**Kick-off: laser source for marking machines**

We sell to builders of marking machines, who want a ready-aligned optical unit to bolt in. It is a lamp-pumped, Q-switched Nd:YAG laser with a red pilot beam. We expect 200 a year. It is a middle-priced product: cost matters, but a beam that stays put matters more.

**Output**
- At least 40 W at 1064 nm, and at least 15 W in a fine-line setting.

**Fit**
- At most 1,050 x 320 x 170 mm without hoses and leads, and at most 25 kg.
- The machine bed has two M8 front holes 243 mm apart. A lengthwise slot for an M8 shoulder screw lies about 670 mm behind them, 130 mm across from the near hole.
- The customer's beam expander and scan head weigh 3 kg, with their centre of mass 100 mm ahead of our front face. The expander body is 66 mm in diameter, with three M4 screws on a 77 mm circle. Its axis is 81 mm above the bed and 71 mm across from the near hole. The beam must be settable onto it in place and angle.

**Supplies from the customer's cabinet**
- Lamp: 3 kW at 150 V, with a 12 kV ignition pulse; insulation distances to IEC 60664-1.
- Q-switch: 27 MHz, 50 W. Helium-neon pilot: 1.7 kV, 5 mA. Control: 24 V.
- Deionised water: 12 l/min at 2 bar, through 9 mm bore hoses.

**Use**
- It runs all day inside the machine's housing, at 15 to 35 °C, with fine marking dust about.
- Every mirror can be set by hand through ±1.5° and then keeps its setting.
- A shutter closes within 100 ms when power fails or the lamp's cover is opened.
- The customer's fitter changes lamps without resetting the mirrors.

Processes and suppliers are open.

The designer's answer:

### What the beam asks of the frame

Two mirrors some 600 mm apart must keep their angle to each other. The whole unit weighs about 20 kg, and 3 kg more hang off the front. That load's moment about the front feet is 30 N x 178 mm = 5.3 N m.

An aluminium plate 900 x 175 x 30 would be stiff enough. But it is one large milling job with every station cut into it, and the mirrors would still need tall uprights. I choose ground steel rods, 20 mm in diameter and 900 long, with small carriers clamped to them. The rods come straight, and each carrier slides to its place.

Two rods or three? Taken as loose beams, three have EI = 3 x 7,854 mm⁴ x 210,000 = 4.95 x 10⁹ N mm². The front load then tilts the end mirrors against each other by at most ML/2EI = 5,300 x 670 / (2 x 4.95 x 10⁹) = 0.36 mrad. Two rods would give half as much again. I take three and align with a 3 kg weight in the scan head's place.

Two rods lie 135 apart and 30 above the bed. The third is 106 higher and 106 across from the near one, so the space over the beam stays open for service.

### Folding the light into 1,050 mm

The resonator is 631 mm long between mirror faces. In order it holds the output mirror, shutter, pump chamber, Q-switch and rear mirror. A pilot laser 254 long behind the rear mirror's carrier would end at 837 + 254 = 1,091 mm, over the limit. It therefore lies beside the Q-switch, and two steering mirrors bring its beam in through the rear mirror.

At the front, two fold mirrors step the beam 45 mm sideways to the expander's axis. A straight exit would need fewer parts, but could not set place and angle separately. Two bored plates, 41 mm apart, hold the expander body.

Base and uprights of the fold mirrors form a box that is open above, in front and behind. A hood of 1 mm aluminium sheet closes it, since dust on these mirrors would burn in under the full beam. The screws that set them stay outside.

### Carriers and clamps

The carriers are 6061 aluminium, 22 mm thick, milled and anodised. At 200 sets a year a casting tool would not pay, since the bores need machining anyway. H7 bores slide on the f7 rods with 0.02 to 0.06 mm of play; a slit and a pinch screw then close each one. Straight carriers and saddles grip the two low rods. L-shaped carriers at both resonator mirrors and in the middle grip all three.

The front feet are fixed. The rear foot takes a shoulder screw that floats in the bed's slot, so the rail can grow.

### Mirrors that are set once

Each resonator mirror sits in a plate on a 10 mm ball, pulled by two springs against two screws. Three screws without a ball would leave the plate free to creep sideways. Here the ball fixes the place, a vee under one screw stops the twist, and a flat takes the other. With 0.5 mm pitch and arms of 72 and 82 mm, one turn gives 6.9 and 6.1 mrad. Lock nuts hold the setting.

The fold and steering mirrors use 45° wedges on the same principle with 26 mm arms, so a turn gives 19 mrad. That is coarser, but these mirrors lie outside the resonator. Their fine threads hold by friction alone.

### Pump chamber: light, water and 12 kV

Lamp and crystal lie 14 mm apart, in the two foci of a gold-plated brass ellipse with half axes of 15 and 13.3 mm. The body is milled acetal. A metal body would bring earthed metal close to the lamp's live ends. PTFE hoods enclose both terminals. The standard asks 14 mm at 12 kV; I estimate a shortest path of 17 mm.

The water warms by 3,000 W / (0.2 kg/s x 4,180) = 3.6 K. At 2 bar it lifts the stainless lid with at most 43 x 138 mm x 0.2 MPa = 1.2 kN, or about 100 N on each of twelve screws.

The 4 mm crystal sits in bored stainless sleeves that float in O-rings. For fine lines, a 1.8 mm aperture screws into the front sleeve. Pumped, the crystal acts as a lens of about 4 dioptres. With a flat output mirror and a rear mirror of 750 mm radius, I estimate a stable resonator from 2.7 to 8 dioptres.

### Shutter inside the resonator

Outside the resonator, a blade would have to absorb the whole beam. Between chamber and output mirror it simply stops the lasing. A 24 V rotary solenoid with a return spring turns a steel segment 10.4 mm wide across an 8 mm bore. The segment's weight asks about 0.0028 kg x 9.81 x 4.2 mm = 0.12 N mm, against the solenoid's rated 2 N mm.

Between the shutter block and the output mirror's ring, 5 mm stay free for tilting, and dust could reach the glass there. A collar of soft foam on the block, 9 mm thick and squeezed to 5, closes the gap. A slip of film holds it down while the block is set on its carrier, and is then drawn out.

### Q-switch angle

The bought cell stands on a seat that turns about a 6 mm dowel. A fine screw 31 mm from the dowel gives 16 mrad a turn against a spring. Two screws from below clamp the seat, so the lid stays on. In their 6.5 mm holes these 4 mm screws also end the travel: 1.25/35 = 2°.

### Leads and hoses

A side box on the Q-switch housing holds the shutter driver. A wall separates it from the water fittings, whose side is drained. Two switches feel the cover, one at each end of the chamber housing: a single one that sticks would leave lamp and laser on with the cover off. The first is in series with the solenoid and also drops the cabinet's lamp relay. The second has wires and a plug of its own, and the cabinet's 24 V for driver board and lamp relay runs through it. So either drops both shutter and lamp. Its plug has a foot that presses into the housing's wall, since glue doesn't hold on acetal. Control, sensor, solenoid and interlock plugs have five, six, two and three poles, and one lamp lead ends in a plug and the other in a socket, so none of these can be swapped. A thin branch from the two hose elbows cools the Q-switch.

### Assembly and lamp change

The rods go through the inner plate, then the outer plate goes on. The built-up stations slide on from the rear: fold mirrors, output mirror with shutter, chamber, Q-switch, rear foot, rear mirror, steering mirrors.

For a new lamp, the cover comes off, the supply elbow is unplugged and four screws come out from above. The cavity lifts 4 mm off two dowels and leaves to the near side. The crystal keeps its own glands. By their nominal play the dowels bring the cavity back within 0.03 mm; tolerance and growth of the acetal holes come on top.

### Check against the brief

- **Size:** met. 916 x 282 x 151 mm, over cable mounts and thumb wheels, of the 1,050 x 320 x 170 allowed.
- **Mass:** met, at about 20 kg of 25 by estimate; the rods are 3 x 2.21 = 6.6 kg of it.
- **Bed and expander interfaces:** met. The front holes are 243 mm apart, the slot's screw 669.5 behind and 129.5 across; the expander has a 66 mm bore and three M4 on 77 mm, 81 above the bed and 71 across. The two fold mirrors set the beam's place and angle.
- **Front load of 3 kg:** carried, with 5,300 / (3 x 785) = 2.3 MPa in the rods; its tilt of up to 0.36 mrad is set out at alignment.
- **Output:** to be tested. I expect about 50 W, and 20 W with the aperture.
- **Supplies, water flow and pressure:** parts are chosen for them; flow loss and tightness are to be tested.
- **Insulation distance:** to be tested.
- **Mirror range:** met, with ±2°, except that the output mirror is to be tested with its dust collar in. With both tilts at their end, the rings of the two resonator mirrors clear the shutter and monitor blocks behind them by only 0.4 mm. At the ±1.5° asked for, the 5 mm gap shrinks on one side to 5 - 4.6 x 1.5/2 = 1.55 mm, and at the opposite setting it opens to 5 + 3.45 = 8.45 mm; the collar must give over that whole range. The output mirror's cell clears the fold hood by 0.6 mm with both tilts at their end.
- **Mirrors keep their setting, from 15 to 35 °C:** to be tested. The aluminium chamber base, screwed to two carriers, grows 306 mm x 12 x 10⁻⁶ x 20 = 0.07 mm more than the steel rods and can bend them. The mirrors' tilt from this must be worked out first; if it is too much, one end of the base must be free to slide.
- **Shutter:** the solenoid's rated 1,800°/s gives 50 ms; closing by spring is to be tested.
- **Lamp change without resetting:** to be tested.
- **Dust:** partly met. Bellows, a tube and the foam collar close most of the resonator; whether the collar pushes the output mirror off its setting has to be tested. The hood covers the fold mirrors but for a 12 mm hole for the beam, a gap of 2.5 mm round the output mirror's spigot and slits of 0.5 mm at its edges. Behind the rear mirror's ring a gap of 5 mm is still open, and dust on the glass there dims the pilot beam; before release, a second foam collar must close it, and its push on that mirror must be tested. At the steering mirrors the need is missed: they stand in the machine's air, where dust dims the pilot beam. Before release, hoods must cover them too. To be worked out are a floor, since the carrier is 22 mm deep and the uprights are 68, and hand room for the rear mirror's upper knob, which reaches 9 mm into that depth.
- **Cost:** not costed; the unit price at 200 a year is still to be worked out.

There are two further weak spots. Both cover switches act on the one lamp relay in the cabinet: if its contacts weld, the shutter closes but the lamp stays on with the cover off. The machine builder must still add his own safety circuit, with a second lamp relay in series; he has yet to agree to it. The other weak spot stays open too: each lamp change opens the water circuit. A way to shut off the water and drain the cavity beforehand must be settled before release.

The model does not yet have the hoods over the steering mirrors or the collar behind the rear mirror.

design.py (build123d, millimetres) builds the pieces and their assembly, and ends with product, the parts list, where each made piece names the folder of its shop programs. Part 1 of 3:

FILE: design.py
"""Optical rail of a lamp-pumped, Q-switched Nd:YAG marking laser.

x runs across from the near rod, y along the rods from the outer plate rearward, z up from the soles.
Pieces that sit on the rods have their origin on the sole line under the near rod, in their front face.
"""

import math

from build123d import *


X, Y, Z = Vector(1, 0, 0), Vector(0, 1, 0), Vector(0, 0, 1)

# Metric screws (ISO 261, ISO 273, ISO 4762)
PITCH = {2: 0.4, 2.5: 0.45, 3: 0.5, 4: 0.7, 5: 0.8, 6: 1, 8: 1.25, 10: 1.5}
CORE = {2: 1.6, 2.5: 2.05, 3: 2.5, 4: 3.3, 5: 4.2, 8: 6.8, 10: 8.5}
CLEAR = {2: 2.4, 2.5: 2.9, 3: 3.4, 4: 4.5, 5: 5.5}
HEAD = {2: 3.8, 2.5: 4.5, 3: 5.5, 4: 7, 5: 8.5}
COUNTERBORE = {2.5: 5, 3: 6, 4: 8, 5: 9.5}
KEY = {2: 1.5, 2.5: 2, 3: 2.5, 4: 3, 5: 4}
SINK = {m: m + 0.4 for m in COUNTERBORE}
FINE = 0.5  # pitch of all adjusting screws
LEAD_IN = 0.5
PRESS, GLUE_GAP = 0.08, 0.1
PAD_D, PAD_T, PAD_VEE = 7, 3.5, 2.8  # hardened seats under all ball tips: flat, or a 90 degree cone or vee so deep
FINE_BUSH = {4: (6, 5), 6: (8, 14)}  # diameter and length of the brass bush that each adjusting screw runs in

# Rods and beam
ROD_D, ROD_L, ROD_PLAY = 20, 900, 0.03  # ISO 286: f7 rods in H7 bores slide with 0.02 to 0.06
ROD_Z, FAR_X, TOP_X, TOP_Z = 30, 135, 106, 136
RODS = [(0, ROD_Z), (FAR_X, ROD_Z), (TOP_X, TOP_Z)]
KEEL, DECK = 15, 45  # underside and top of the carriers
BEAM_X, BEAM_Z, EXIT_X, PILOT_X = 54, 81, 9, 162
BEAM_BORE = 8
SLIT, PINCH_L = 1, 20
ROOT_R = 5  # inside corners keep the cutter's radius

# Front plates
PLATE_X0, PLATE_X1, PLATE_TOP = -35, 127, 150
EAR_X, EAR_Z = 163, 54
OUTER_T, INNER_Y, INNER_T = 23, 64, 27
EXPANDER_D, EXPANDER_PCD = 66, 77
FOOT_X0, FOOT_X1, FOOT_H, FOOT_HOLE = -71, -13, 28, 9  # ISO 273 hole for M8
FAR_FOOT_X0, FAR_FOOT_X1 = 148, 190
ARCH_X0, ARCH_X1, ARCH_Z = 30, 105, 37
# A pinch screw: x and z of its mouth, the way out of it, depth to the slit, depth of the counterbore
TOP_PINCH = (121, PLATE_TOP, Z, PLATE_TOP - TOP_Z, SINK[5])
OUTER_PINCHES = [TOP_PINCH, (155, EAR_Z, Z, EAR_Z - ROD_Z, 13), (-22, KEEL, -Z, ROD_Z - KEEL, SINK[5])]
INNER_PINCHES = [TOP_PINCH, *[(x, KEEL, -Z, ROD_Z - KEEL, SINK[5]) for x in (20, FAR_X - 20)]]

# Carriers
CARRIER_T, CARRIER_END, CARRIER_R, PINCH_X = 22, 20, 12, 15
FOLD_Y, OUTPUT_Y, CHAMBER_Y, MIDDLE_Y, FOOT_Y, REAR_Y, STEERING_Y = 116, 182, 230, 541, 762, 815, 864
COLUMN_X0, COLUMN_X1, CROWN_R, LUG_X = 91, 119, 15, 126
HEEL_X, HEEL_Z = 150, 50
CARRIER_PINCHES = [(x, DECK, Z, DECK - ROD_Z, SINK[4]) for x in (-PINCH_X, FAR_X + PINCH_X)]
FOLD_PINCHES = [(x, KEEL, -Z, ROD_Z - KEEL, SINK[4]) for x, *_ in CARRIER_PINCHES]  # from below: the fold base covers the top
TALL_PINCHES = [CARRIER_PINCHES[0], (120, TOP_Z + CROWN_R, Z, CROWN_R, SINK[4]), (HEEL_X, DECK, X, HEEL_X - FAR_X, SINK[4])]
ARM_X, ARM_T = 198, 9
REAR_FOOT_T, REAR_FOOT_W, REAR_FOOT_TOP = 30, 112, 42
REAR_LEG_W, REAR_LEG_H = 30, 24
FOOT_SCREWS, FOOT_SINK = [(FAR_X / 2 + s * 32, 33) for s in (-1, 1)], 11

# Saddles and pilot laser
SADDLE_YS, SADDLE_T, SADDLE_TOP, SADDLE_X0, SADDLE_X1 = (592, 720), 10, 48, -16, 154
POST_X0, POST_X1, POST_Z0, POST_TOP = 140, 188, 57, 105
PILOT_D, PILOT_Y, PILOT_L, PILOT_CAP_L = 35, 590, 228, 26
SADDLE_PINCHES = [(SADDLE_X0, 44, -X, -SADDLE_X0, SINK[3]), (149, KEEL, -Z, ROD_Z - KEEL, SINK[3]), (184, POST_Z0, -Z, BEAM_Z - POST_Z0, 12)]

# Mirrors: one-inch optics
MIRROR_D, MIRROR_T, MIRROR_SEAT, MIRROR_DEPTH = 25.4, 6.35, 25.5, 5
MIRROR_PROUD = MIRROR_T - MIRROR_DEPTH
CUSHION = 0.8  # room for an O-ring 23 x 1 on the glass
TILT = 2  # range of every mirror, each way

# Resonator mirror mounts
TILT_X0, TILT_X1, TILT_Z0, TILT_TOP, TILT_T, TILT_R, TILT_GAP = 13, 112, 22, 118, 10, 30, 6
PIVOT, YAW_ARM, PITCH_ARM, PIVOT_BALL = (104, 30), 72, 82, 10
YAW_AT, PITCH_AT = (PIVOT[0] - YAW_ARM, PIVOT[1]), (PIVOT[0], PIVOT[1] + PITCH_ARM)
KEY_WAY = 6  # through the next carrier, for the key of a yaw screw
SMALL_HOLE, SMALL_HOLE_DEPTH, COLUMN_HOLE = 2.5, 5, (6, 116)
PIVOT_CONE, PIVOT_PILOT = PIVOT_BALL / math.sqrt(2) - TILT_GAP / 2, (3.3, 5)
TILT_SPRINGS = [(74, PIVOT[1], -Z), (PIVOT[0], 76, X)]  # x, z, and the side that their pins come from
TILT_SPRING_D, TILT_WIRE, TILT_SPRING_HOLE, TILT_PIN_IN = 7, 1, 8.5, 16
PIN_D, PIN_L = 2.5, 16  # ISO 8752
TILT_SPRING_L = TILT_T / 2 + TILT_GAP + TILT_PIN_IN + PIN_D
ADJUSTER_TIP, ADJUSTER_L = 2, 35
CELL_PINCH, CELL_PINCH_L = (TILT_X0, 108.5, -X, BEAM_X - TILT_X0, 31.5), 16  # set low, so that it leaves no feather edge
CELL_D, CELL_T, CELL_BORE, CELL_PCD, CELL_PLAY = 46, 10, 15, 34, 0.03
CELLS_PROUD = (4, 0)  # output and rear
SPIGOT_D, SPIGOT_L = 24, 9
RETAINER_D, RETAINER_T, RETAINER_BORE = 44, 5, 21

# Steering and fold mounts: origin in the middle of the wedge's back, which points along +x with its thin end at -y
WEDGE_W, WEDGE_THIN, WEDGE_GAP, WEDGE_ARM = 36, 4, 3, 13
WEDGE_FACE = Plane((WEDGE_THIN + WEDGE_W / 2, 0, 0), x_dir=(1, 1, 0), z_dir=(1, -1, 0))
MIRROR_REACH = 24  # from the wedge's back to the beam
MOUNT_T, MOUNT_TOP, STEERING_W, FOLD_W = 6, 109, 68, 60
MOUNT_MID = -WEDGE_GAP - MOUNT_T / 2
STEERING_SCREW_Y, FOLD_SCREW_Y, MOUNT_SCREW_L = 6, 20, 16
FINE_TIP, FINE_L, THUMB_LS, THUMB_D = 1.5, 17, (21, 16), 17
WEDGE_POINTS = [(-WEDGE_ARM, WEDGE_ARM), (WEDGE_ARM, WEDGE_ARM), (-WEDGE_ARM, -WEDGE_ARM)]  # y and z of pivot, yaw screw and pitch screw
WEDGE_SPRINGS = [(0, WEDGE_ARM, Z), (-WEDGE_ARM, 0, -Y)]  # y, z, and the side that their pins come from
WEDGE_SPRING_D, WEDGE_WIRE, WEDGE_SPRING_HOLE, WEDGE_POCKET = 4.5, 0.7, 6, 5.2
NOTCH_UNDER, EDGE_HOLE_PITCH = 2.6, 11  # each spring ends in a notch open at the wedge's edge, with its floor so far under the spring's axis
WEDGE_PIN_D, WEDGE_PIN_L, WEDGE_PIN_HEAD = 2, 8, (3.5, 1.3)  # ISO 8746
WEDGE_PIN_X, WEDGE_PIN_OVER, PIN_PAST = 3.5, 1, 5
WEDGE_SPRING_L = WEDGE_PIN_X - MOUNT_MID + (PIN_D + WEDGE_PIN_D) / 2
RING_D, RING_T, RING_PCD, RING_SINK = 38, 3.2, 31, 4.5  # countersinks for ISO 10642 M2
FOLD_BASE_T, BRACKET_FOOT_L, BRACKET_FOOT_T = 6, 39, 4
BRACKET_SCREWS = [(x, y) for x in (11, 34) for y in (-24, 24)]
FOLD_BASE_SCREWS, FOLD_BASE_SINK = (20, 70), 15.5
FOLD_HOOD_T, FOLD_HOOD_IN, FOLD_HOOD_PLAY = 1, 0.3, 0.5  # its flanges stand inside the uprights' edges, clear of the output mirror's cell
FOLD_HOOD_HOLES = (12, 29)  # for the beam on its way out, and for the spigot of the output mirror's cell

# Shutter and monitor
BLOCK_SCREWS, BLOCK_SINK = (42, 62), 19
SHUTTER_X0, SHUTTER_X1, SHUTTER_TOP = 30, 73, 110
SHUTTER_BORE, SHUTTER_DEPTH, SHUTTER_SWING = 13, 34, 90
BLADE_D, BLADE_L, BLADE_HUB, BLADE_OFFSET, BLADE_GAP, BLADE_SCREW_AT = 12, 30, 14, 3, 2, 6
SOLENOID_D, SOLENOID_L, SOLENOID_CAP_L = 26, 19, 5
SHUTTER_AXIS = SOLENOID_D / 2  # behind the block's front face: the solenoid lies flush with it, clear of the tilt plate's swing
SOLENOID_PCD, SOLENOID_SINK, SHAFT_D, SHAFT_L, SHAFT_FLAT = 20, 7, 3, 12, 1
SENSOR_OFFSET, SENSOR_L, SENSOR_GAP = 3.5, 14, 0.5
MONITOR_X0, MONITOR_X1, MONITOR_HOOD_X, MONITOR_HOOD_Z, MONITOR_TOP = 34, 74, 90, 96, 107
DIODE_D, DIODE_L = 8.4, 7  # seat of a TO-5 can
SPLITTER, SPLITTER_SEAT, MONITOR_SETBACK = 10, 14.5, 4
FILTER_D, FILTER_T = 20, 3  # stops the 0.9 W of 1064 nm that the rear mirror passes
BELLOWS_L, BELLOWS_D, BELLOWS_WAIST, BELLOWS_CUFF, BELLOWS_WALL = 46, 40, 32, 7, 1.5
CUFF_D, SKIRT_D, BELLOWS_YS = 30, 44, (253, 752)
COLLAR = (38, 28, TILT_GAP + CELLS_PROUD[0] - RETAINER_T)  # fills the gap behind the output mirror's ring

# Pump chamber housing
CASE_X0, CASE_X1, CASE_Y0, CASE_Y1, CASE_TOP = 22, 92, 254, 540, 117.5
CASE_L, CASE_MID = CASE_Y1 - CASE_Y0, (CASE_Y0 + CASE_Y1) / 2
BASE_T, BASE_Y0, BASE_Y1, BASE_TAB_X = 5, 240, 560, 84
FLOOR = DECK + BASE_T
BED_T = 8  # raised bed of the base, under the cavity
BED = FLOOR + BED_T
BASE_SCREW_XS, BASE_SCREW_YS = (34, 76), (246, 552)
END_T, WALL_T, COVER_T, COVER_Z0 = 10, 4, 1.52, 43
END_YS = (CASE_Y0 + END_T / 2, CASE_Y1 - END_T / 2)
WALL_SCREW_ZS = (60, 96)
COVER_X1, COVER_SCREW_X, COVER_HOLE = 91.5, 55, 3.4
COVER_SIDE_SCREWS = [(END_YS[0], 105), (END_YS[0], 65), (END_YS[1], 65), (452, DECK + BASE_T / 2)]
BLANK_AT, BLANK_D, SPIGOT_SEAT = (40.5, 104), 16, 16
CHAMBER_SPIGOT_BORE = 10
SWITCH_PRESSED = 8.6  # leaf lever over the holes: it trips at 10.7 +- 0.8 and gives down to 8
SWITCH_AT, SWITCH_PITCH, SWITCH_T, SWITCH_EXIT = (73, CASE_TOP - SWITCH_PRESSED), 9.5, 6.4, (86.5, 106)
BUSH_D, BUSH_BORE, RELIEF_BORE, CABLE_GLAND_HOLE = 7, 5.4, 4.4, 8.2
EARTH_X, EARTH_SPOT, LUG_TURNS = 108, (10, 0.3), (-120, 90, -60, 0)  # earth star on a spot face of the chamber carrier, masked bare
STUD_AT, STUD_FLANGE, EARTH_BUSH_Z = (274, 84), 0.8, 60  # the cover's own earth

# Pump cavity, about the point midway between crystal and lamp
FOCUS, ELLIPSE_A = 7, 15
ELLIPSE_B = math.sqrt(ELLIPSE_A**2 - FOCUS**2)
CAVITY_Z = BEAM_Z + FOCUS
BODY_W, BODY_L, POCKET_L, POCKET_R = 60, 146, 130, 7.5
REFLECTOR_W, REFLECTOR_H, REFLECTOR_L, REFLECTOR_PLAY = 34, 22, 116, 0.2
END_REFLECTOR_SIZE, END_REFLECTOR_HOLE = (33.6, 43.6, 0.76), 12.6
BYPASS_X, BYPASS_D = 8.5, 3.3  # a fifth of the water washes the reflector
BODY_TOP, CAVITY_LID_T = REFLECTOR_H + REFLECTOR_PLAY, 2.66
LID_LAND, LID_GROOVE_W, LID_GROOVE_H = 1.6, 2.6, 1.5  # for an O-ring 104 x 2
RIM_X = 25.5
BODY_SCREWS = [(x, y) for x in (-RIM_X, RIM_X) for y in (-36, 36)]
BODY_PIN, BODY_PIN_L, BODY_PIN_Y, BODY_PIN_PROUD = 5, 12, 60, 3.5  # ISO 2338 dowels under the beam
BODY_PIN_DEPTH, BODY_PIN_SLOT, DOWEL_FIT = 4, 2, 0.03  # the rear one stands in a slot, so that the acetal can grow
CAVITY_LID_SCREWS = [(x, y) for x in (-RIM_X, RIM_X) for y in (-54, -18, 18, 54)]
BLOCK_T, BLOCK_H, BLOCK_FAR, PLENUM_D, PLENUM_DEPTH = 26, 50, 37, 24, 18
END_BLOCK_SCREWS = [(x, z) for x in (-22, 22) for z in (-16, 16)]
FACE_GROOVE = (31.6, 37.2, 1.5)  # for an O-ring 32 x 2
SEAL_BORE, SEAL_DEPTH, LAMP_WAY = 11.2, 2.7, 8.4  # for an O-ring 7.5 x 2
PORT_M, PORT_PITCH, PORT_STUD, PORT_BORE, PORT_SEAL = 14, 1.5, 11, 9, (19.5, 1.5)  # M14 x 1.5 port with an O-ring 14 x 2
GLAND_W, GLAND_H, GLAND_T, GLAND_GAP, GLAND_HOLE = 24, 23, 6, 1, 6.6  # lamp and crystal each have their own glands
GLAND_SCREW_X, GLAND_SCREW_Z = 6.5, 17
# A lamp gland is a hood round its terminal: every way from live metal to other metal is over the 14 mm that 12 kV ask (IEC 60664-1)
HOOD_L, HOOD_FAR, HOOD_DEPTH, LEAD_GLAND_STUD = 24, 16, 21.5, 6
HOOD_CHIN, HOOD_STEP = 2, GLAND_T + GLAND_GAP  # past the crystal's gland it is deeper, for the thread of the lead's gland
LAMP_D, LAMP_PIN_D, LAMP_PIN_L, FLOW_D, FLOW_BORE, FLOW_SEAT = 8, 5, 10, 12, 10, 12.3
CRYSTAL_D, CRYSTAL_L, CRYSTAL_GRIP, END_PLAY = 4, 130, 7, 0.35
CRYSTAL_PLAY = 0.02  # ISO 286: f7 in H7 seats, which keep the crystal and its two floating sleeves in line
LAMP_L, FLOW_PLAY = 220, 0.75  # the lamp's quartz reaches 11 into each hood
GLAND_Y = BODY_L / 2 + BLOCK_T
SLEEVE_D, SLEEVE_NECK, SLEEVE_L = 7.938, 6.4, GLAND_Y - CRYSTAL_L / 2 + CRYSTAL_GRIP
SLEEVE_BORES, SLEEVE_GROOVE = (4.5, 3.6, CRYSTAL_D), (5.6, 1.5, 2.5)  # beam way, land, crystal seat; groove for an O-ring 3.8 x 1
SLEEVE_EDGE = 0.3
APERTURE_BORE, APERTURE_HEAD, APERTURE_M, APERTURE_L, APERTURE_RELIEF = 1.8, (9, 4), 5, 5, (4.2, 1.5)  # mode aperture, M5 x 0.5 in the front sleeve
TERMINAL_D, TERMINAL_L, TERMINAL_TAIL, TERMINAL_CUP, TERMINAL_Y = 7.938, 10, (4.5, 7), 3, 16
CONTACT_D, CONTACT_L = 6, 5
NIPPLE_HOLE, NIPPLE_L, HOSE_X, HOSE_BORE, HOSE_D = 32, 27, 100, 16, 21
COUPLING_D, COUPLING_L, STEM_D, STEM_IN, COLLET_D, COLLET_L = 22, 22, 12, 18, 14.5, 7
PORT_YS = [CASE_MID + s * (BODY_L + BLOCK_T) / 2 for s in (-1, 1)]
LEAD_YS, LEAD_Z = [CASE_MID + s * (GLAND_Y + TERMINAL_Y) for s in (-1, 1)], CAVITY_Z + FOCUS
SWITCH_BUSH = (526, 103)  # way out for the wires of the second cover switch
INTERLOCK_AT, PLUG_FOOT = (440, 104), (5, 3)  # their plug, and the diameter and length of its push-in foot
WALL_BUSHES = [*[(y, LEAD_Z) for y in LEAD_YS], (STUD_AT[0], EARTH_BUSH_Z), SWITCH_BUSH]

# Water: in by a white hose at the rear port, out by the grey hose, an elbow and the other white hose
WHITE_D, WHITE_BORE, BARB_START, BARB_L, KNEE_D = 15, 9, 11, 19, 18
BARB_END = BARB_START + BARB_L
SUPPLY_REACH, SUPPLY_LEAN, RETURN_AT, RETURN_LEAN = 41, 15, (150, 464, 46), 30
SUPPLY_ARCH, RETURN_ARCH = [(0, 91), (-8, 179), (119, 147)], [(0, 135), (-87, 215), (143, 220)]
GREY_LOOP, GREY_HANDLES = [(-2, -34, -75), (256, 19, -41)], (65, 63)
BRANCH_BOSS, ELBOW_H, ELBOW_L, ELBOW_STUD = 13, 6, 15, 5  # the Q-switch's branch leaves from M5 ports under the two hose elbows
PUSH_IN_D, PUSH_IN_DEPTH, BRANCH_D = 9, 10, 5  # push-in fittings, whose collets grip the tube

# Q-switch housing
Q_X0, Q_X1, Q_MID, Q_HALF, Q_SLANT = 7, 92, 659, 92, (12, 36)
Q_TOP, Q_LID_T, Q_WALL, Q_FLOOR, Q_CORNER = 116, 4, 7, 55, 11
Q_ROOT = 9  # the cutter's radius
Q_OUTLINE = [
    (Q_X0, -Q_HALF), (BEAM_X - Q_SLANT[0], -Q_HALF), (BEAM_X + Q_SLANT[0], Q_SLANT[1] - Q_HALF, Q_ROOT), (Q_X1, Q_SLANT[1] - Q_HALF),
    (Q_X1, Q_HALF), (BEAM_X + Q_SLANT[0], Q_HALF), (BEAM_X - Q_SLANT[0], Q_HALF - Q_SLANT[1], Q_ROOT), (Q_X0, Q_HALF - Q_SLANT[1]),
]
Q_LID_SCREWS = [(10.5, 25), (10.5, -55), (30, -86), (71, -52.5), (88.5, -21), (88.5, 53), (74, 86), (38.5, 52.5)]
Q_SCREW_XS, Q_SINK = (24, BEAM_X, 80), 19  # each saddle uses two
Q_SCREWS = [(x, y + SADDLE_T / 2 - Q_MID) for k, y in enumerate(SADDLE_YS) for x in Q_SCREW_XS[k : k + 2]]
TUBE_D, TUBE_BORE, TUBE_SEAT_Y = 20, 14, 56
TUBE_L = Q_MID - TUBE_SEAT_Y - CASE_Y1 - 0.5
CELL_SIZE, SEAT_SIZE, SEAT_PIN = (44, 56, 34), (44, 84, 9), 6
DOWEL_HOLE, SEAT_BORE = SEAT_PIN - DOWEL_FIT, SEAT_PIN + DOWEL_FIT
SEAT_CLAMP_Y, SEAT_HOLE, SEAT_SCREW_Y, BRAGG = 35, 6.5, 18, 2
SEAT_WASHER = (12, 4.3, 1.6)  # DIN 7349
# A fine screw and a spring push the seat's two ends from the far side, and so take up the dowel's play; a turn is 0.9 degrees
BRAGG_ARM, BRAGG_Z, BRAGG_SCREW_L, BRAGG_PLUG_L = 31, Q_FLOOR + SEAT_SIZE[2] / 2, 40, 5
BRAGG_SPRING_D, BRAGG_WIRE, BRAGG_SPRING_SEAT = 4.5, 0.7, (5.2, 4)
BRAGG_SPRING_L = Q_X1 - BRAGG_PLUG_L - BEAM_X - SEAT_SIZE[0] / 2 + BRAGG_SPRING_SEAT[1]
Q_PORT_YS, Q_PORT_L, Q_PORT_HOLE = (-15, 0, 15), 21, 12.5  # water out, RF, water in; they reach out through the wall
GASKET_SIZE, GASKET_HOLE = (48, 20, 2), 7.9
BOX_T, BOX_WALL, BOX_END = 22, 3, 8
BOX_Y0 = Q_SLANT[1] - Q_HALF
BOX_SCREWS, BOX_SINK = [(y, z) for y in (BOX_Y0 + BOX_END / 2, Q_HALF - BOX_END / 2) for z in (56, 104)], 8
BOARD_AT, BOARD_SIZE, BOARD_T, SPACER_L = (56, 86), (52, 44), 1.6, 3
BOARD_HOLES = [(u, v) for u in (-22, 22) for v in (-18, 18)]
BOARD_SOCKETS = {"control": (0, -16), "solenoid": (-18, 0), "sensors": (0, 16)}
BOARD_LED, PEEP_HOLE = (13, 0), 4  # the lamp that says the shutter is shut
BOX_BUSHES = [(y, BEAM_Z) for y in Q_PORT_YS[::2]]
# No gland stands over a socket: the cores turn in the 6.4 between a mated plug and the wall
BOX_GLANDS, FLOOR_GLAND_YS, FLOOR_GLAND_X = [(Q_PORT_YS[1], BEAM_Z), BOARD_AT], (42, 55), 10
PARTITION_YS, DRAIN_Y, DRAIN_D = (25, 28), 0, 5  # the water's side is walled off from the board and drained

# Wiring
TIE_MOUNTS = [(9, 139), (78, 139), (115, 92)]
TIE_W, TIE_EYE, DECK_TIES = 19, 4, [(133, CHAMBER_Y, DECK), (145, OUTPUT_Y, HEEL_Z)]
ROD_TIE_Y, EARTH_D = 158, 3.5
PLUG_W, PLUG_H = 18, 12
LAMP_PLUG, LAMP_SOCKET = (7, 18), (9, 18)  # one of each, so that the two lamp leads can't be swapped
LAMP_PLUGS, LAMP_PLUG_WAY = [(186, 417, 50), (192, 426, 50)], (8, -5, -7)


# Features

UP, DOWN = (Align.CENTER, Align.CENTER, Align.MIN), (Align.CENTER, Align.CENTER, Align.MAX)


def facing(point, out):
    """A place whose z axis points along out."""
    return Plane(point, z_dir=out).location


def mouths(points, out):
    return Locations(*[facing(point, out) for point in points])


def outline(corners):
    """A polygon in the open sketch; a third number rounds that corner."""
    Polygon(*[corner[:2] for corner in corners], align=None)
    for u, v, radius in (corner for corner in corners if len(corner) == 3):
        fillet(vertices().sort_by_distance((u, v, 0))[0], radius)


def drill(d, depth):
    Cylinder(d / 2, depth, align=DOWN, mode=Mode.SUBTRACT)


def countersink(d):
    Cone(0, d / 2, d / 2, align=DOWN, mode=Mode.SUBTRACT)


def lead_in(d):
    Cone(d / 2, d / 2 + LEAD_IN, LEAD_IN, align=DOWN, mode=Mode.SUBTRACT)


def tap(m, reach):
    """A blind thread for a screw that reaches so far in."""
    depth = math.ceil(reach + 1.6 * PITCH[m])
    drill(m, depth)
    drill(CORE[m], depth + 2 * PITCH[m])


def counterbore(m, depth, sink=None):
    drill(CLEAR[m], depth)
    drill(COUNTERBORE[m], sink or SINK[m])


def seats(centres, d, thickness):
    """Bores along y through a plate, with a lead-in at each end."""
    with mouths([(x, 0, z) for x, z in centres], -Y):
        drill(d, thickness)
        lead_in(d)
    with mouths([(x, thickness, z) for x, z in centres], Y):
        lead_in(d)


def slit(centre, out, length, thickness):
    """A saw cut from the centre of a bore outward."""
    with Locations(Plane((centre[0], thickness / 2, centre[1]), x_dir=Y, z_dir=out)):
        Box(thickness, SLIT, length, align=UP, mode=Mode.SUBTRACT)


def pinch_holes(m, pinches, thickness, through=False, length=PINCH_L):
    for x, z, out, to_slit, sink in pinches:
        with mouths([(x, thickness / 2, z)], out):
            counterbore(m, to_slit, sink)
            if through:
                drill(m, 2 * to_slit)
            else:
                tap(m, sink + length)


def pinch_places(pinches, y, thickness):
    return [facing(Vector(x, y + thickness / 2, z) - out * sink, out) for x, z, out, _, sink in pinches]


def pad_seat():
    drill(PAD_D + GLUE_GAP, PAD_T)


def bush_seat(m, thickness):
    """The shoulder that a thread bush is glued against, and the screw's way on through the piece."""
    drill(m + 0.5, thickness)
    drill(FINE_BUSH[m][0] + GLUE_GAP, FINE_BUSH[m][1])


def key_way():
    with mouths([(YAW_AT[0], 0, YAW_AT[1])], -Y):
        drill(KEY_WAY, CARRIER_T)


def tilt_spring_holes(thickness, pin_y, far, bottom):
    """Ways for the two springs of a resonator mount, and the cross holes for their pins."""
    for x, z, side in TILT_SPRINGS:
        with mouths([(x, 0, z)], -Y):
            drill(TILT_SPRING_HOLE, thickness)
        reach = far - x if side == X else z - bottom
        with mouths([Vector(x, pin_y, z) + side * reach], side):
            drill(PIN_D, reach + PIN_L / 2)


def round_points(pcd, count, start):
    turns = [math.radians(start + 360 * k / count) for k in range(count)]
    return [(pcd / 2 * math.cos(turn), pcd / 2 * math.sin(turn)) for turn in turns]


# Frame


def make_outer_plate():
    with BuildPart() as plate:
        with BuildSketch(Plane.XZ):
            outline([(PLATE_X0, KEEL), (EAR_X, KEEL), (EAR_X, EAR_Z), (PLATE_X1, EAR_Z, ROOT_R), (PLATE_X1, PLATE_TOP), (PLATE_X0, PLATE_TOP)])
        extrude(amount=-OUTER_T)
        seats(RODS, ROD_D, OUTER_T)
        seats([(EXIT_X, BEAM_Z)], EXPANDER_D, OUTER_T)
        slit(RODS[0], -X, -PLATE_X0, OUTER_T)
        slit(RODS[1], X, EAR_X - FAR_X, OUTER_T)
        slit(RODS[2], X, PLATE_X1 - TOP_X, OUTER_T)
        pinch_holes(5, OUTER_PINCHES, OUTER_T)
        with mouths([(EXIT_X + u, 0, BEAM_Z + v) for u, v in round_points(EXPANDER_PCD, 3, 90)], -Y):
            tap(4, 8)
    return plate.part


def make_inner_plate():
    with BuildPart() as plate:
        with BuildSketch(Plane.XZ):
            outline([
                (FOOT_X0, 0), (FOOT_X1, 0), (FOOT_X1, KEEL, ROOT_R),
                (ARCH_X0, KEEL), (ARCH_X0, ARCH_Z, ROOT_R), (ARCH_X1, ARCH_Z, ROOT_R), (ARCH_X1, KEEL),
                (FAR_FOOT_X0, KEEL, ROOT_R), (FAR_FOOT_X0, 0), (FAR_FOOT_X1, 0), (FAR_FOOT_X1, FOOT_H),
                (EAR_X, FOOT_H, ROOT_R), (EAR_X, EAR_Z), (PLATE_X1, EAR_Z, ROOT_R), (PLATE_X1, PLATE_TOP),
                (PLATE_X0, PLATE_TOP), (PLATE_X0, FOOT_H, ROOT_R), (FOOT_X0, FOOT_H),
            ])
        extrude(amount=-INNER_T)
        seats(RODS, ROD_D, INNER_T)
        seats([(EXIT_X, BEAM_Z)], EXPANDER_D, INNER_T)
        slit(RODS[0], X, ARCH_X0, INNER_T)
        slit(RODS[1], -X, FAR_X - ARCH_X1, INNER_T)
        slit(RODS[2], X, PLATE_X1 - TOP_X, INNER_T)
        pinch_holes(5, INNER_PINCHES, INNER_T)
        with mouths([(x, INNER_T / 2, FOOT_H) for x in (FOOT_X0 + FOOT_HOLE, FAR_FOOT_X1 - FOOT_HOLE)], Z):
            drill(FOOT_HOLE, FOOT_H)
    return plate.part


def straight_carrier(pinches=CARRIER_PINCHES, corner=CARRIER_R, arm=False):
    """A bar that grips the two low rods; the arm reaches on past the far one."""
    far = FAR_X + CARRIER_END
    end = [(far, DECK - ARM_T, ROOT_R), (ARM_X, DECK - ARM_T), (ARM_X, DECK)] if arm else [(far, DECK)]
    with BuildPart() as carrier:
        with BuildSketch(Plane.XZ):
            outline([(-CARRIER_END, DECK), (-CARRIER_END, KEEL, corner), (far, KEEL, corner), *end])
        extrude(amount=-CARRIER_T)
        seats(RODS[:2], ROD_D, CARRIER_T)
        slit(RODS[0], -X, CARRIER_END, CARRIER_T)
        slit(RODS[1], X, CARRIER_END, CARRIER_T)
        pinch_holes(4, pinches, CARRIER_T, through=True)
    return carrier.part


def make_fold_carrier():
    with BuildPart() as carrier:
        add(straight_carrier(FOLD_PINCHES, corner=0.5))
        with mouths([(x, CARRIER_T / 2, KEEL) for x in FOLD_BASE_SCREWS], -Z):
            counterbore(4, DECK - KEEL, FOLD_BASE_SINK)
    return carrier.part


def make_chamber_carrier():
    with BuildPart() as carrier:
        add(straight_carrier())
        with mouths([(x, BASE_SCREW_YS[0] - CHAMBER_Y, DECK) for x in BASE_SCREW_XS], Z):
            tap(4, 7)
        with Locations((EARTH_X, CARRIER_T / 2, DECK)):
            tap(4, 12)
            drill(*EARTH_SPOT)
        key_way()
    return carrier.part


def make_foot_carrier():
    with BuildPart() as carrier:
        add(straight_carrier())
        with mouths([(x, CARRIER_T, z) for x, z in FOOT_SCREWS], Y):
            counterbore(5, CARRIER_T, FOOT_SINK)
    return carrier.part


def make_steering_carrier():
    near, far = BEAM_X - MIRROR_REACH + MOUNT_MID, PILOT_X + MIRROR_REACH - MOUNT_MID
    with BuildPart() as carrier:
        add(straight_carrier(arm=True))
        with mouths([(x, CARRIER_T / 2 + s * STEERING_SCREW_Y, KEEL) for x in (near, far) for s in (-1, 1)], -Z):
            counterbore(3, DECK - KEEL, DECK - KEEL - ARM_T)
        key_way()
    return carrier.part


def tall_carrier():
    """An L that grips all three rods."""
    top, chin = TOP_Z + CROWN_R, TOP_Z - CROWN_R
    with BuildPart() as carrier:
        with BuildSketch(Plane.XZ):
            outline([
                (-CARRIER_END, DECK), (-CARRIER_END, KEEL, CARRIER_R), (HEEL_X, KEEL, CARRIER_R), (HEEL_X, HEEL_Z),
                (COLUMN_X1, HEEL_Z, ROOT_R), (COLUMN_X1, chin - (LUG_X - COLUMN_X1), ROOT_R), (LUG_X, chin), (LUG_X, top),
                (COLUMN_X0, top, CROWN_R), (COLUMN_X0, DECK, ROOT_R),
            ])
        extrude(amount=-CARRIER_T)
        seats(RODS, ROD_D, CARRIER_T)
        slit(RODS[0], -X, CARRIER_END, CARRIER_T)
        slit(RODS[1], Z, HEEL_Z - ROD_Z, CARRIER_T)
        slit(RODS[2], X, LUG_X - TOP_X, CARRIER_T)
        pinch_holes(4, TALL_PINCHES[:1], CARRIER_T, through=True)
        pinch_holes(4, TALL_PINCHES[1:], CARRIER_T)
    return carrier.part


def make_middle_carrier():
    with BuildPart() as carrier:
        add(tall_carrier())
        with mouths([(x, BASE_SCREW_YS[1] - MIDDLE_Y, KEEL) for x in BASE_SCREW_XS], -Z):
            drill(4, DECK - KEEL)  # M4, tapped from below because of the column
            drill(COUNTERBORE[4], BLOCK_SINK)
    return carrier.part


def make_mirror_carrier():
    with BuildPart() as carrier:
        add(tall_carrier())
        with mouths([(PIVOT[0], 0, PIVOT[1])], -Y):
            drill(*PIVOT_PILOT)
            countersink(2 * PIVOT_CONE)
        with mouths([(x, 0, z) for x, z in (YAW_AT, PITCH_AT)], -Y):
            bush_seat(6, CARRIER_T)
        with mouths([(COLUMN_X0, *COLUMN_HOLE)], -X):
            drill(SMALL_HOLE, SMALL_HOLE_DEPTH)
        tilt_spring_holes(CARRIER_T, TILT_PIN_IN, COLUMN_X1, KEEL)
        with mouths([(x, CARRIER_T / 2, KEEL) for x in BLOCK_SCREWS], -Z):
            counterbore(4, DECK - KEEL, BLOCK_SINK)
    return carrier.part


def make_saddle():
    with BuildPart() as saddle:
        with BuildSketch(Plane.XZ):
            outline([
                (SADDLE_X0, SADDLE_TOP), (SADDLE_X0, KEEL, CROWN_R), (SADDLE_X1, KEEL), (SADDLE_X1, POST_Z0, ROOT_R),
                (POST_X1, POST_Z0), (POST_X1, POST_TOP), (POST_X0, POST_TOP), (POST_X0, SADDLE_TOP, ROOT_R),
            ])
            chamfer(vertices().group_by(Axis.Y)[-1], 5)
        extrude(amount=-SADDLE_T)
        seats(RODS[:2], ROD_D, SADDLE_T)
        seats([(PILOT_X, BEAM_Z)], PILOT_D, SADDLE_T)
        slit(RODS[0], Z, SADDLE_TOP - ROD_Z, SADDLE_T)
        slit(RODS[1], X, SADDLE_X1 - FAR_X, SADDLE_T)
        slit((PILOT_X, BEAM_Z), X, POST_X1 - PILOT_X, SADDLE_T)
        pinch_holes(3, SADDLE_PINCHES, SADDLE_T)
        with mouths([(x, SADDLE_T / 2, KEEL) for x in Q_SCREW_XS], -Z):
            counterbore(3, SADDLE_TOP - KEEL, Q_SINK)
    return saddle.part


def make_rear_foot():
    half = [(REAR_LEG_W / 2, 0), (REAR_LEG_W / 2, REAR_LEG_H, 8), (REAR_FOOT_W / 2, REAR_LEG_H), (REAR_FOOT_W / 2, REAR_FOOT_TOP)]
    with BuildPart() as foot:
        with BuildSketch(Plane.XZ):
            outline([*half, *[(-x, *rest) for x, *rest in reversed(half)]])
        extrude(amount=REAR_FOOT_T)
        with mouths([(x - FAR_X / 2, 0, z) for x, z in FOOT_SCREWS], Y):
            tap(5, PINCH_L + FOOT_SINK - CARRIER_T)
        with mouths([(0, -REAR_FOOT_T / 2, 0)], -Z):
            tap(8, 14)  # for a shoulder screw that floats in a slot of the machine
    return foot.part


# Resonator mirror mounts


def make_tilt_plate():
    with BuildPart() as plate:
        with BuildSketch(Plane.XZ):
            outline([(TILT_X0, TILT_Z0, 3), (TILT_X1, TILT_Z0, 3), (TILT_X1, TILT_TOP, 3), (TILT_X0, TILT_TOP, TILT_R)])
        extrude(amount=-TILT_T)
        seats([(BEAM_X, BEAM_Z)], CELL_D, TILT_T)
        slit((BEAM_X, BEAM_Z), Z, TILT_TOP - BEAM_Z, TILT_T)
        pinch_holes(4, [CELL_PINCH], TILT_T, length=CELL_PINCH_L)
        with mouths([(PIVOT[0], TILT_T, PIVOT[1])], Y):
            drill(*PIVOT_PILOT)
            countersink(2 * PIVOT_CONE)
        with mouths([(x, TILT_T, z) for x, z in (YAW_AT, PITCH_AT)], Y):
            pad_seat()
            drill(SMALL_HOLE, TILT_T)  # to push the seat out
        tilt_spring_holes(TILT_T, TILT_T / 2, TILT_X1, TILT_Z0)
    return plate.part


def make_mirror_cell():
    with BuildPart() as cell:
        Cylinder((CELL_D - CELL_PLAY) / 2, CELL_T, align=UP)
        Cylinder(SPIGOT_D / 2, CELL_T + SPIGOT_L, align=UP)
        chamfer([edge for edge in cell.edges().filter_by(GeomType.CIRCLE) if edge.radius > SPIGOT_D / 2 + 1 or edge.arc_center.Z > CELL_T + 1], LEAD_IN)
        with mouths([(0, 0, 0)], -Z):
            drill(CELL_BORE, CELL_T + SPIGOT_L)
            drill(MIRROR_SEAT, MIRROR_DEPTH)
        with mouths([(x, y, CELL_T) for x, y in round_points(CELL_PCD, 3, 90)], Z):
            counterbore(2.5, CELL_T)
    return cell.part


def mirror_ring(d, thickness):
    """A ring that fits over the glass and presses it into its seat through an O-ring."""
    with BuildPart() as ring:
        Cylinder(d / 2, thickness, align=UP)
        with mouths([(0, 0, 0)], -Z):
            drill(RETAINER_BORE, thickness)
            drill(MIRROR_SEAT, MIRROR_PROUD + CUSHION)
    return ring.part


def make_cell_retainer():
    with BuildPart() as ring:
        add(mirror_ring(RETAINER_D, RETAINER_T))
        with PolarLocations(CELL_PCD / 2, 3, 90):
            Hole(2.5 / 2)  # M2.5
    return ring.part


# Steering and fold mounts


def make_wedge_ring():
    with BuildPart() as ring:
        add(mirror_ring(RING_D, RING_T))
        with PolarLocations(RING_PCD / 2, 2):
            Hole(CLEAR[2] / 2)
            with Locations((0, 0, RING_T)):
                countersink(RING_SINK)
    return ring.part


def make_wedge():
    half, tip = WEDGE_W / 2, WEDGE_THIN + WEDGE_W - 1
    with BuildPart() as wedge:
        with BuildSketch():
            outline([(0, -half), (WEDGE_THIN, -half), (tip, half - 1), (tip, half), (0, half)])
        extrude(amount=half, both=True)
        with Locations(WEDGE_FACE):
            drill(MIRROR_SEAT, MIRROR_DEPTH)
            with PolarLocations(RING_PCD / 2, 2):
                tap(2, 8 - RING_T)
        with mouths([(0, y, z) for y, z in WEDGE_POINTS], -X):
            pad_seat()
        for y, z, side in WEDGE_SPRINGS:
            with BuildSketch(Plane(Vector(0, y, z) - side * NOTCH_UNDER, X, side)):
                SlotCenterToCenter(2 * WEDGE_PIN_X, WEDGE_SPRING_HOLE)
            extrude(amount=half, mode=Mode.SUBTRACT)
            with mouths([Vector(WEDGE_PIN_X, y, z) + side * WEDGE_PIN_OVER], side):
                drill(WEDGE_PIN_D, WEDGE_PIN_L)
    return wedge.part


def make_left_wedge():
    with BuildPart() as wedge:
        add(make_wedge())
        mirror(about=Plane.YZ, mode=Mode.REPLACE)
    return wedge.part


def mount_holes(width):
    """The pivot's thread, two bush seats, two spring pockets and their cross pins, in the upright of a mount."""
    with mouths([(-WEDGE_GAP, *WEDGE_POINTS[0])], X):
        drill(4, MOUNT_T)  # M4 x 0.5
    with mouths([(-WEDGE_GAP, y, z) for y, z in WEDGE_POINTS[1:]], X):
        bush_seat(4, MOUNT_T)
    for (y, z, side), along in zip(WEDGE_SPRINGS, (Y, -Z)):
        with mouths([(-WEDGE_GAP, y, z)], X):
            drill(WEDGE_SPRING_HOLE, WEDGE_POCKET)
        reach = (MOUNT_TOP - BEAM_Z if side == Z else width / 2) - WEDGE_ARM
        edge = Vector(MOUNT_MID, y, z) + side * reach
        with mouths([edge], side):
            drill(PIN_D, reach + PIN_PAST)
        with mouths([edge + along * EDGE_HOLE_PITCH], side):
            tap(2.5, 7)  # the upper one holds the fold hood


def mount_plate(width, sole, screw_y):
    with BuildPart() as plate:
        with Locations((MOUNT_MID, 0, sole - BEAM_Z)):
            Box(MOUNT_T, width, MOUNT_TOP - sole, align=UP)
        mount_holes(width)
        with mouths([(MOUNT_MID, s * screw_y, sole - BEAM_Z) for s in (-1, 1)], -Z):
            tap(3, MOUNT_SCREW_L - FOLD_BASE_T)
    return plate.part


def make_steering_plate():
    return mount_plate(STEERING_W, DECK, STEERING_SCREW_Y)


def make_left_steering_plate():
    with BuildPart() as plate:
        add(make_steering_plate())
        mirror(about=Plane.YZ, mode=Mode.REPLACE)
    return plate.part


def make_fold_plate():
    return mount_plate(FOLD_W, DECK + FOLD_BASE_T, FOLD_SCREW_Y)


def make_fold_bracket():
    sole, top, back = DECK + FOLD_BASE_T - BEAM_Z, MOUNT_TOP - BEAM_Z, -WEDGE_GAP - MOUNT_T
    with BuildPart() as bracket:
        with BuildSketch(Plane.XZ):
            outline([(back, sole), (BRACKET_FOOT_L, sole), (BRACKET_FOOT_L, sole + BRACKET_FOOT_T), (-WEDGE_GAP, sole + BRACKET_FOOT_T), (-WEDGE_GAP, top), (back, top)])
        extrude(amount=FOLD_W / 2, both=True)
        mount_holes(FOLD_W)
        with mouths([(x, y, sole) for x, y in BRACKET_SCREWS], -Z):
            drill(CLEAR[4], BRACKET_FOOT_T)
    return bracket.part


def make_fold_base():
    near, far, rim = EXIT_X - MIRROR_REACH, BEAM_X + MIRROR_REACH, WEDGE_GAP + MOUNT_T
    with BuildPart() as base:
        with Locations(((near + far) / 2, 0)):
            Box(far - near + 2 * rim, FOLD_W, FOLD_BASE_T, align=UP)
        with Locations(*[(far - x, y) for x, y in BRACKET_SCREWS], *[(x, 0) for x in FOLD_BASE_SCREWS]):
            Hole(4 / 2)  # M4
        with Locations(*[(near + MOUNT_MID, s * FOLD_SCREW_Y) for s in (-1, 1)]):
            Hole(CLEAR[3] / 2)
    return base.part


def make_fold_hood():
    """A folded sheet that closes the box of fold base and uprights; z = 0 is level with their tops."""
    near, far = EXIT_X - MIRROR_REACH - WEDGE_GAP, BEAM_X + MIRROR_REACH + WEDGE_GAP
    half, t, play = FOLD_W / 2 - FOLD_HOOD_IN, FOLD_HOOD_T, FOLD_HOOD_PLAY
    floor = DECK + FOLD_BASE_T - MOUNT_TOP
    with BuildPart() as hood:
        with BuildSketch(Plane.YZ.offset(near + play)):
            outline([
                (-half, floor + play), (-half, t, 2 * t), (half, t, 2 * t), (half, floor + play),
                (half - t, floor + play), (half - t, 0, t), (t - half, 0, t), (t - half, floor + play),
            ])
        extrude(amount=far - near - 2 * play)
        with Locations(((near + far) / 2, 0)):
            Box(far - near + 2 * MOUNT_T, 2 * half - 6 * t, t, align=UP)
        with Locations((far, 0, floor)):  # room for the bracket's foot
            Box(BRACKET_FOOT_L + WEDGE_GAP + play, FOLD_W, BRACKET_FOOT_T + play, align=(Align.MAX, Align.CENTER, Align.MIN), mode=Mode.SUBTRACT)
        for x, out, d in zip((EXIT_X, BEAM_X), (-Y, Y), FOLD_HOOD_HOLES):
            with mouths([Vector(x, 0, BEAM_Z - MOUNT_TOP) + out * half], out):
                drill(d, t)
        with mouths([(near - MOUNT_T / 2, EDGE_HOLE_PITCH, t), (far + MOUNT_T / 2, -EDGE_HOLE_PITCH, t)], Z):
            drill(CLEAR[2.5], t)
    return hood.part


# Shutter and monitor


def make_shutter_block():
    middle, width = CARRIER_T / 2, SHUTTER_X1 - SHUTTER_X0
    with BuildPart() as block:
        with BuildSketch(Plane.XZ):
            outline([(SHUTTER_X0, DECK), (SHUTTER_X1, DECK), (SHUTTER_X1, SHUTTER_TOP, 2), (SHUTTER_X0, SHUTTER_TOP, 2)])
        extrude(amount=-CARRIER_T)
        with mouths([(BEAM_X, CARRIER_T, BEAM_Z)], Y):
            Cylinder(SPIGOT_D / 2, SPIGOT_L, align=UP)
        with mouths([(BEAM_X, 0, BEAM_Z)], -Y):
            drill(BEAM_BORE, CARRIER_T + SPIGOT_L)
        with mouths([(SHUTTER_X0, SHUTTER_AXIS, BEAM_Z)], -X):
            drill(SHUTTER_BORE, SHUTTER_DEPTH)
        with mouths([(SHUTTER_X1, SHUTTER_AXIS, BEAM_Z + s * SOLENOID_PCD / 2) for s in (-1, 1)], X):
            counterbore(3, width, SOLENOID_SINK)
        with mouths([(SHUTTER_X1, SHUTTER_AXIS + SENSOR_OFFSET, BEAM_Z)], X):
            drill(5, width - SHUTTER_DEPTH)  # M5 x 0.5
        with mouths([(x, middle, DECK) for x in BLOCK_SCREWS], -Z):
            tap(4, 9)
    return block.part


def make_shutter_blade():
    """A barrel cut down to one segment, which stands in the beam or lies over it"""
    with BuildPart() as blade:
        Cylinder(BLADE_D / 2, BLADE_L, align=UP)
        with Locations((0, BLADE_OFFSET, BLADE_HUB)):
            Box(BLADE_D, BLADE_D, BLADE_L, align=(Align.CENTER, Align.MAX, Align.MIN), mode=Mode.SUBTRACT)
        with mouths([(0, 0, 0)], -Z):
            drill(SHAFT_D, BLADE_HUB)
        with mouths([(0, -BLADE_D / 2, BLADE_SCREW_AT)], -Y):
            drill(2.5, BLADE_D / 2)  # M2.5
    return blade.part


def make_monitor_block():
    with BuildPart() as block:
        with BuildSketch(Plane.XZ.offset(-MONITOR_SETBACK)):
            outline([
                (MONITOR_X0, DECK), (MONITOR_X1, DECK), (MONITOR_X1, MONITOR_HOOD_Z, ROOT_R),
                (MONITOR_HOOD_X, MONITOR_HOOD_Z), (MONITOR_HOOD_X, MONITOR_TOP), (MONITOR_X0, MONITOR_TOP, 16),
            ])
        extrude(amount=MONITOR_SETBACK - CARRIER_T)
        with mouths([(BEAM_X, CARRIER_T, BEAM_Z)], Y):
            drill(BEAM_BORE, CARRIER_T)
            drill(SPLITTER_SEAT, (CARRIER_T + SPLITTER) / 2)
            drill(FILTER_D + GLUE_GAP, FILTER_T)
        with mouths([(MONITOR_X1, CARRIER_T / 2, BEAM_Z)], X):
            drill(DIODE_D, DIODE_L)
            drill(5.5, MONITOR_X1 - BEAM_X)
        with mouths([(x, CARRIER_T / 2, DECK) for x in BLOCK_SCREWS], -Z):
            tap(4, 9)
    return block.part


# Pump chamber housing


def make_chamber_base():
    with BuildPart() as base:
        with BuildSketch():
            corners = [(CASE_X0, BASE_Y0), (CASE_X1, BASE_Y0), (CASE_X1, CASE_Y1 - ROOT_R), (BASE_TAB_X, CASE_Y1 - ROOT_R, ROOT_R), (BASE_TAB_X, BASE_Y1), (CASE_X0, BASE_Y1)]
            outline([(x, y - CASE_MID, *radius) for x, y, *radius in corners])
        extrude(amount=BASE_T)
        with Locations(*[(x, y - CASE_MID) for x in BASE_SCREW_XS for y in BASE_SCREW_YS + END_YS]):
            Hole(CLEAR[4] / 2)
        with Locations((BEAM_X, 0, BASE_T + BED_T)):
            Box(BODY_W, 2 * GLAND_Y, BED_T, align=DOWN)
            with Locations(*BODY_SCREWS):
                drill(4, BASE_T + BED_T)  # M4
            with GridLocations(0, 2 * BODY_PIN_Y, 1, 2):
                drill(BODY_PIN - DOWEL_FIT, BASE_T + BED_T)
        with mouths([(CASE_X0, COVER_SIDE_SCREWS[-1][0] - CASE_MID, BASE_T / 2)], -X):
            tap(2.5, 7)
    return base.part


def end_plate(station):
    middle = END_T / 2
    with BuildPart() as plate:
        with BuildSketch(Plane.XZ):
            outline([(CASE_X0, FLOOR), (CASE_X1, FLOOR), (CASE_X1, CASE_TOP), (CASE_X0, CASE_TOP, 2)])
        extrude(amount=-END_T)
        with mouths([(x, middle, FLOOR) for x in BASE_SCREW_XS], -Z):
            tap(4, 11)
        with mouths([(CASE_X1, middle, z) for z in WALL_SCREW_ZS], X):
            tap(3, 8)
        with mouths([(SWITCH_AT[0] + s * SWITCH_PITCH / 2, 0, SWITCH_AT[1]) for s in (-1, 1)], -Y):
            drill(2, END_T)  # M2
        with mouths([(COVER_SCREW_X, middle, CASE_TOP)], Z):
            tap(2.5, 7)
        with mouths([(CASE_X0, middle, z) for y, z in COVER_SIDE_SCREWS if y == station], -X):
            tap(2.5, 7)
    return plate.part


def make_front_end_plate():
    with BuildPart() as plate:
        add(end_plate(END_YS[0]))
        seats([(BEAM_X, BEAM_Z)], SPIGOT_SEAT, END_T)
        for (x, z), d in ((BLANK_AT, BLANK_D), (SWITCH_EXIT, BUSH_D)):
            with mouths([(x, 0, z)], -Y):
                drill(d, END_T)
    return plate.part


def make_rear_end_plate():
    with BuildPart() as plate:
        add(end_plate(END_YS[1]))
        with mouths([(BEAM_X, 0, BEAM_Z)], -Y):
            drill(BEAM_BORE, END_T)
    return plate.part


def make_far_wall():
    with BuildPart() as wall:
        with Locations((WALL_T / 2, 0, DECK)):
            Box(WALL_T, CASE_L, CASE_TOP + 1.5 - DECK, align=UP)
        for spots, d in (([(y, z) for y in END_YS for z in WALL_SCREW_ZS], CLEAR[3]), (WALL_BUSHES, BUSH_D), ([INTERLOCK_AT], PLUG_FOOT[0]), ([(y, CAVITY_Z + BODY_PIN_DEPTH / 2) for y in PORT_YS], NIPPLE_HOLE)):
            with mouths([(WALL_T, y - CASE_MID, z) for y, z in spots], X):
                drill(d, WALL_T)
    return wall.part


def make_cover():
    outside, top = CASE_X0 - COVER_T, CASE_TOP + COVER_T
    with BuildPart() as cover:
        with BuildSketch(Plane.XZ):
            outline([(outside, COVER_Z0), (CASE_X0, COVER_Z0), (CASE_X0, CASE_TOP, COVER_T), (COVER_X1, CASE_TOP), (COVER_X1, top), (outside, top, 2 * COVER_T)])
        extrude(amount=CASE_L / 2, both=True)
        with mouths([(COVER_SCREW_X, y - CASE_MID, top) for y in END_YS], Z):
            drill(COVER_HOLE, COVER_T)
        with mouths([(outside, y - CASE_MID, z) for y, z in COVER_SIDE_SCREWS], -X):
            drill(COVER_HOLE, COVER_T)
    return cover.part


def spigot(seat_d, seat_l, length, bore):
    """A collar for the cuff of a bellows; the shoulder lies at z = 0."""
    with BuildPart() as piece:
        Cylinder(SPIGOT_D / 2, length, align=UP)
        Cylinder(seat_d / 2, seat_l, align=DOWN)
        rims = piece.edges().filter_by(GeomType.CIRCLE).sort_by(Axis.Z)
        chamfer([rims[0], rims[-1]], LEAD_IN)
        Hole(bore / 2)
    return piece.part


def make_chamber_spigot():
    return spigot(SPIGOT_SEAT + PRESS, END_T, SPIGOT_L, CHAMBER_SPIGOT_BORE)  # the seat is knurled


# Pump cavity


def pocket_outline(wider, mode=Mode.ADD):
    return RectangleRounded(REFLECTOR_W + REFLECTOR_PLAY + 2 * wider, POCKET_L + 2 * wider, POCKET_R + wider, mode=mode)

def make_cavity_body():
    with BuildPart() as body:
        with Locations((0, 0, BODY_TOP)):
            Box(BODY_W, BODY_L, CAVITY_Z + BODY_TOP - BED, align=DOWN)
        with BuildSketch(Plane.XY.offset(BODY_TOP)):
            pocket_outline(0)
        extrude(amount=-BODY_TOP - REFLECTOR_H, mode=Mode.SUBTRACT)
        with BuildSketch(Plane.XY.offset(BODY_TOP)):
            pocket_outline(LID_LAND + LID_GROOVE_W)
            pocket_outline(LID_LAND, Mode.SUBTRACT)
        extrude(amount=-LID_GROOVE_H, mode=Mode.SUBTRACT)
        for end in (-1, 1):
            with mouths([(0, end * BODY_L / 2, s * FOCUS) for s in (-1, 1)], Y * end):
                drill(FLOW_SEAT, (BODY_L - POCKET_L) / 2)
                lead_in(FLOW_SEAT)
            with mouths([(s * BYPASS_X, end * BODY_L / 2, 0) for s in (-1, 1)], Y * end):
                drill(BYPASS_D, (BODY_L - POCKET_L) / 2)
            with mouths([(x, end * BODY_L / 2, z) for x, z in END_BLOCK_SCREWS], Y * end):
                tap(4, 9)
        with mouths([(x, y, BODY_TOP) for x, y in CAVITY_LID_SCREWS], Z):
            tap(3, 9)
        with Locations(*BODY_SCREWS):
            Hole(CLEAR[4] / 2)
        with mouths([(0, -BODY_PIN_Y, BED - CAVITY_Z)], -Z):
            drill(BODY_PIN + DOWEL_FIT, BODY_PIN_DEPTH)
        with BuildSketch(Plane.XY.offset(BED - CAVITY_Z)), Locations((0, BODY_PIN_Y)):
            SlotCenterToCenter(BODY_PIN_SLOT, BODY_PIN + DOWEL_FIT, rotation=90)
        extrude(amount=BODY_PIN_DEPTH, mode=Mode.SUBTRACT)
    return body.part


def make_reflector():
    """Half of an elliptical cylinder, with the lamp in one focus and the crystal in the other."""
    with BuildPart() as half:
        Box(REFLECTOR_W, REFLECTOR_L, REFLECTOR_H, align=DOWN)
        with BuildSketch(Plane.XZ):
            Ellipse(ELLIPSE_B, ELLIPSE_A)
        extrude(amount=REFLECTOR_L / 2, both=True, mode=Mode.SUBTRACT)
    return half.part


def make_end_reflector():
    with BuildPart() as plate:
        Box(*END_REFLECTOR_SIZE, align=UP)
        with GridLocations(0, 2 * FOCUS, 1, 2):
            Hole(END_REFLECTOR_HOLE / 2)
        with GridLocations(2 * BYPASS_X, 0, 2, 1):
            Hole(BYPASS_D / 2)
    return plate.part


def make_cavity_lid():
    with BuildPart() as lid:
        with BuildSketch():
            RectangleRounded(BODY_W + 2, BODY_L - 1, 2)
            with Locations(*BODY_SCREWS):
                Circle(CLEAR[4] / 2, mode=Mode.SUBTRACT)
            with Locations(*CAVITY_LID_SCREWS):
                Circle(CLEAR[3] / 2, mode=Mode.SUBTRACT)
        extrude(amount=CAVITY_LID_T)
    return lid.part


def make_end_block():
    inner, outer, deep = FACE_GROOVE
    with BuildPart() as block:
        with Locations((-BODY_W / 2, 0, 0)):
            Box(BODY_W / 2 + BLOCK_FAR, BLOCK_T, BLOCK_H, align=(Align.MIN, Align.MAX, Align.CENTER))
        with mouths([(0, 0, 0)], Y):
            drill(PLENUM_D, PLENUM_DEPTH)
        with BuildSketch(Plane.XZ):
            Circle(outer / 2)
            Circle(inner / 2, mode=Mode.SUBTRACT)
        extrude(amount=deep, mode=Mode.SUBTRACT)
        with mouths([(0, -BLOCK_T, s * FOCUS) for s in (-1, 1)], -Y):
            drill(LAMP_WAY, BLOCK_T - PLENUM_DEPTH)
            drill(SEAL_BORE, SEAL_DEPTH)
            lead_in(SEAL_BORE)
        with mouths([(0, -PLENUM_DEPTH, s * FOCUS) for s in (-1, 1)], Y):
            lead_in(LAMP_WAY)
        with mouths([(x, -BLOCK_T, z) for x, z in END_BLOCK_SCREWS], -Y):
            drill(CLEAR[4], BLOCK_T)
        with mouths([(a * GLAND_SCREW_X, -BLOCK_T, b * GLAND_SCREW_Z) for a in (-1, 1) for b in (-1, 1)], -Y):
            tap(3, 10)
        with mouths([(BLOCK_FAR, -BLOCK_T / 2, 0)], X):
            drill(PORT_BORE, BLOCK_FAR - 6)
            drill(PORT_M - PORT_PITCH, PORT_STUD + 5)
            drill(PORT_M, PORT_STUD + 2.5)
            drill(*PORT_SEAL)
    return block.part


def make_gland():
    """Holds a crystal sleeve and its O-ring, and stays on while the lamp is changed."""
    half = GLAND_W / 2
    with BuildPart() as gland:
        with BuildSketch(Plane.XZ):
            outline([(-half, -GLAND_H, 3), (half, -GLAND_H, 3), (half, -GLAND_GAP / 2), (-half, -GLAND_GAP / 2)])
        extrude(amount=GLAND_T)
        with mouths([(0, -GLAND_T, -FOCUS)], -Y):
            drill(GLAND_HOLE, GLAND_T)
        with mouths([(s * GLAND_SCREW_X, -GLAND_T, -GLAND_SCREW_Z) for s in (-1, 1)], -Y):
            counterbore(3, GLAND_T)
    return gland.part


def make_front_lamp_gland():
    """Holds the lamp's O-ring, shuts in its pin and terminal, and takes the pull of the lead."""
    half = GLAND_W / 2
    with BuildPart() as gland:
        with BuildSketch(Plane.XZ):
            outline([(-half, -HOOD_CHIN), (HOOD_FAR, -HOOD_CHIN), (HOOD_FAR, GLAND_H, 3), (-half, GLAND_H, 3)])
        extrude(amount=HOOD_L)
        with Locations((-half, 0, GLAND_GAP / 2)):
            Box(half + HOOD_FAR, HOOD_STEP, GLAND_H, align=(Align.MIN, Align.MAX, Align.MAX), mode=Mode.SUBTRACT)
        with mouths([(0, 0, FOCUS)], Y):
            drill(LAMP_WAY, HOOD_DEPTH)
        with mouths([(HOOD_FAR, -TERMINAL_Y, FOCUS)], X):
            tap(10, LEAD_GLAND_STUD)
            drill(CORE[10], HOOD_FAR + TERMINAL_L / 2 + END_PLAY)
        with mouths([(s * GLAND_SCREW_X, -HOOD_L, GLAND_SCREW_Z) for s in (-1, 1)], -Y):
            counterbore(3, HOOD_L)
    return gland.part


def make_rear_lamp_gland():
    with BuildPart() as gland:
        add(make_front_lamp_gland())
        mirror(about=Plane.XZ, mode=Mode.REPLACE)
    return gland.part
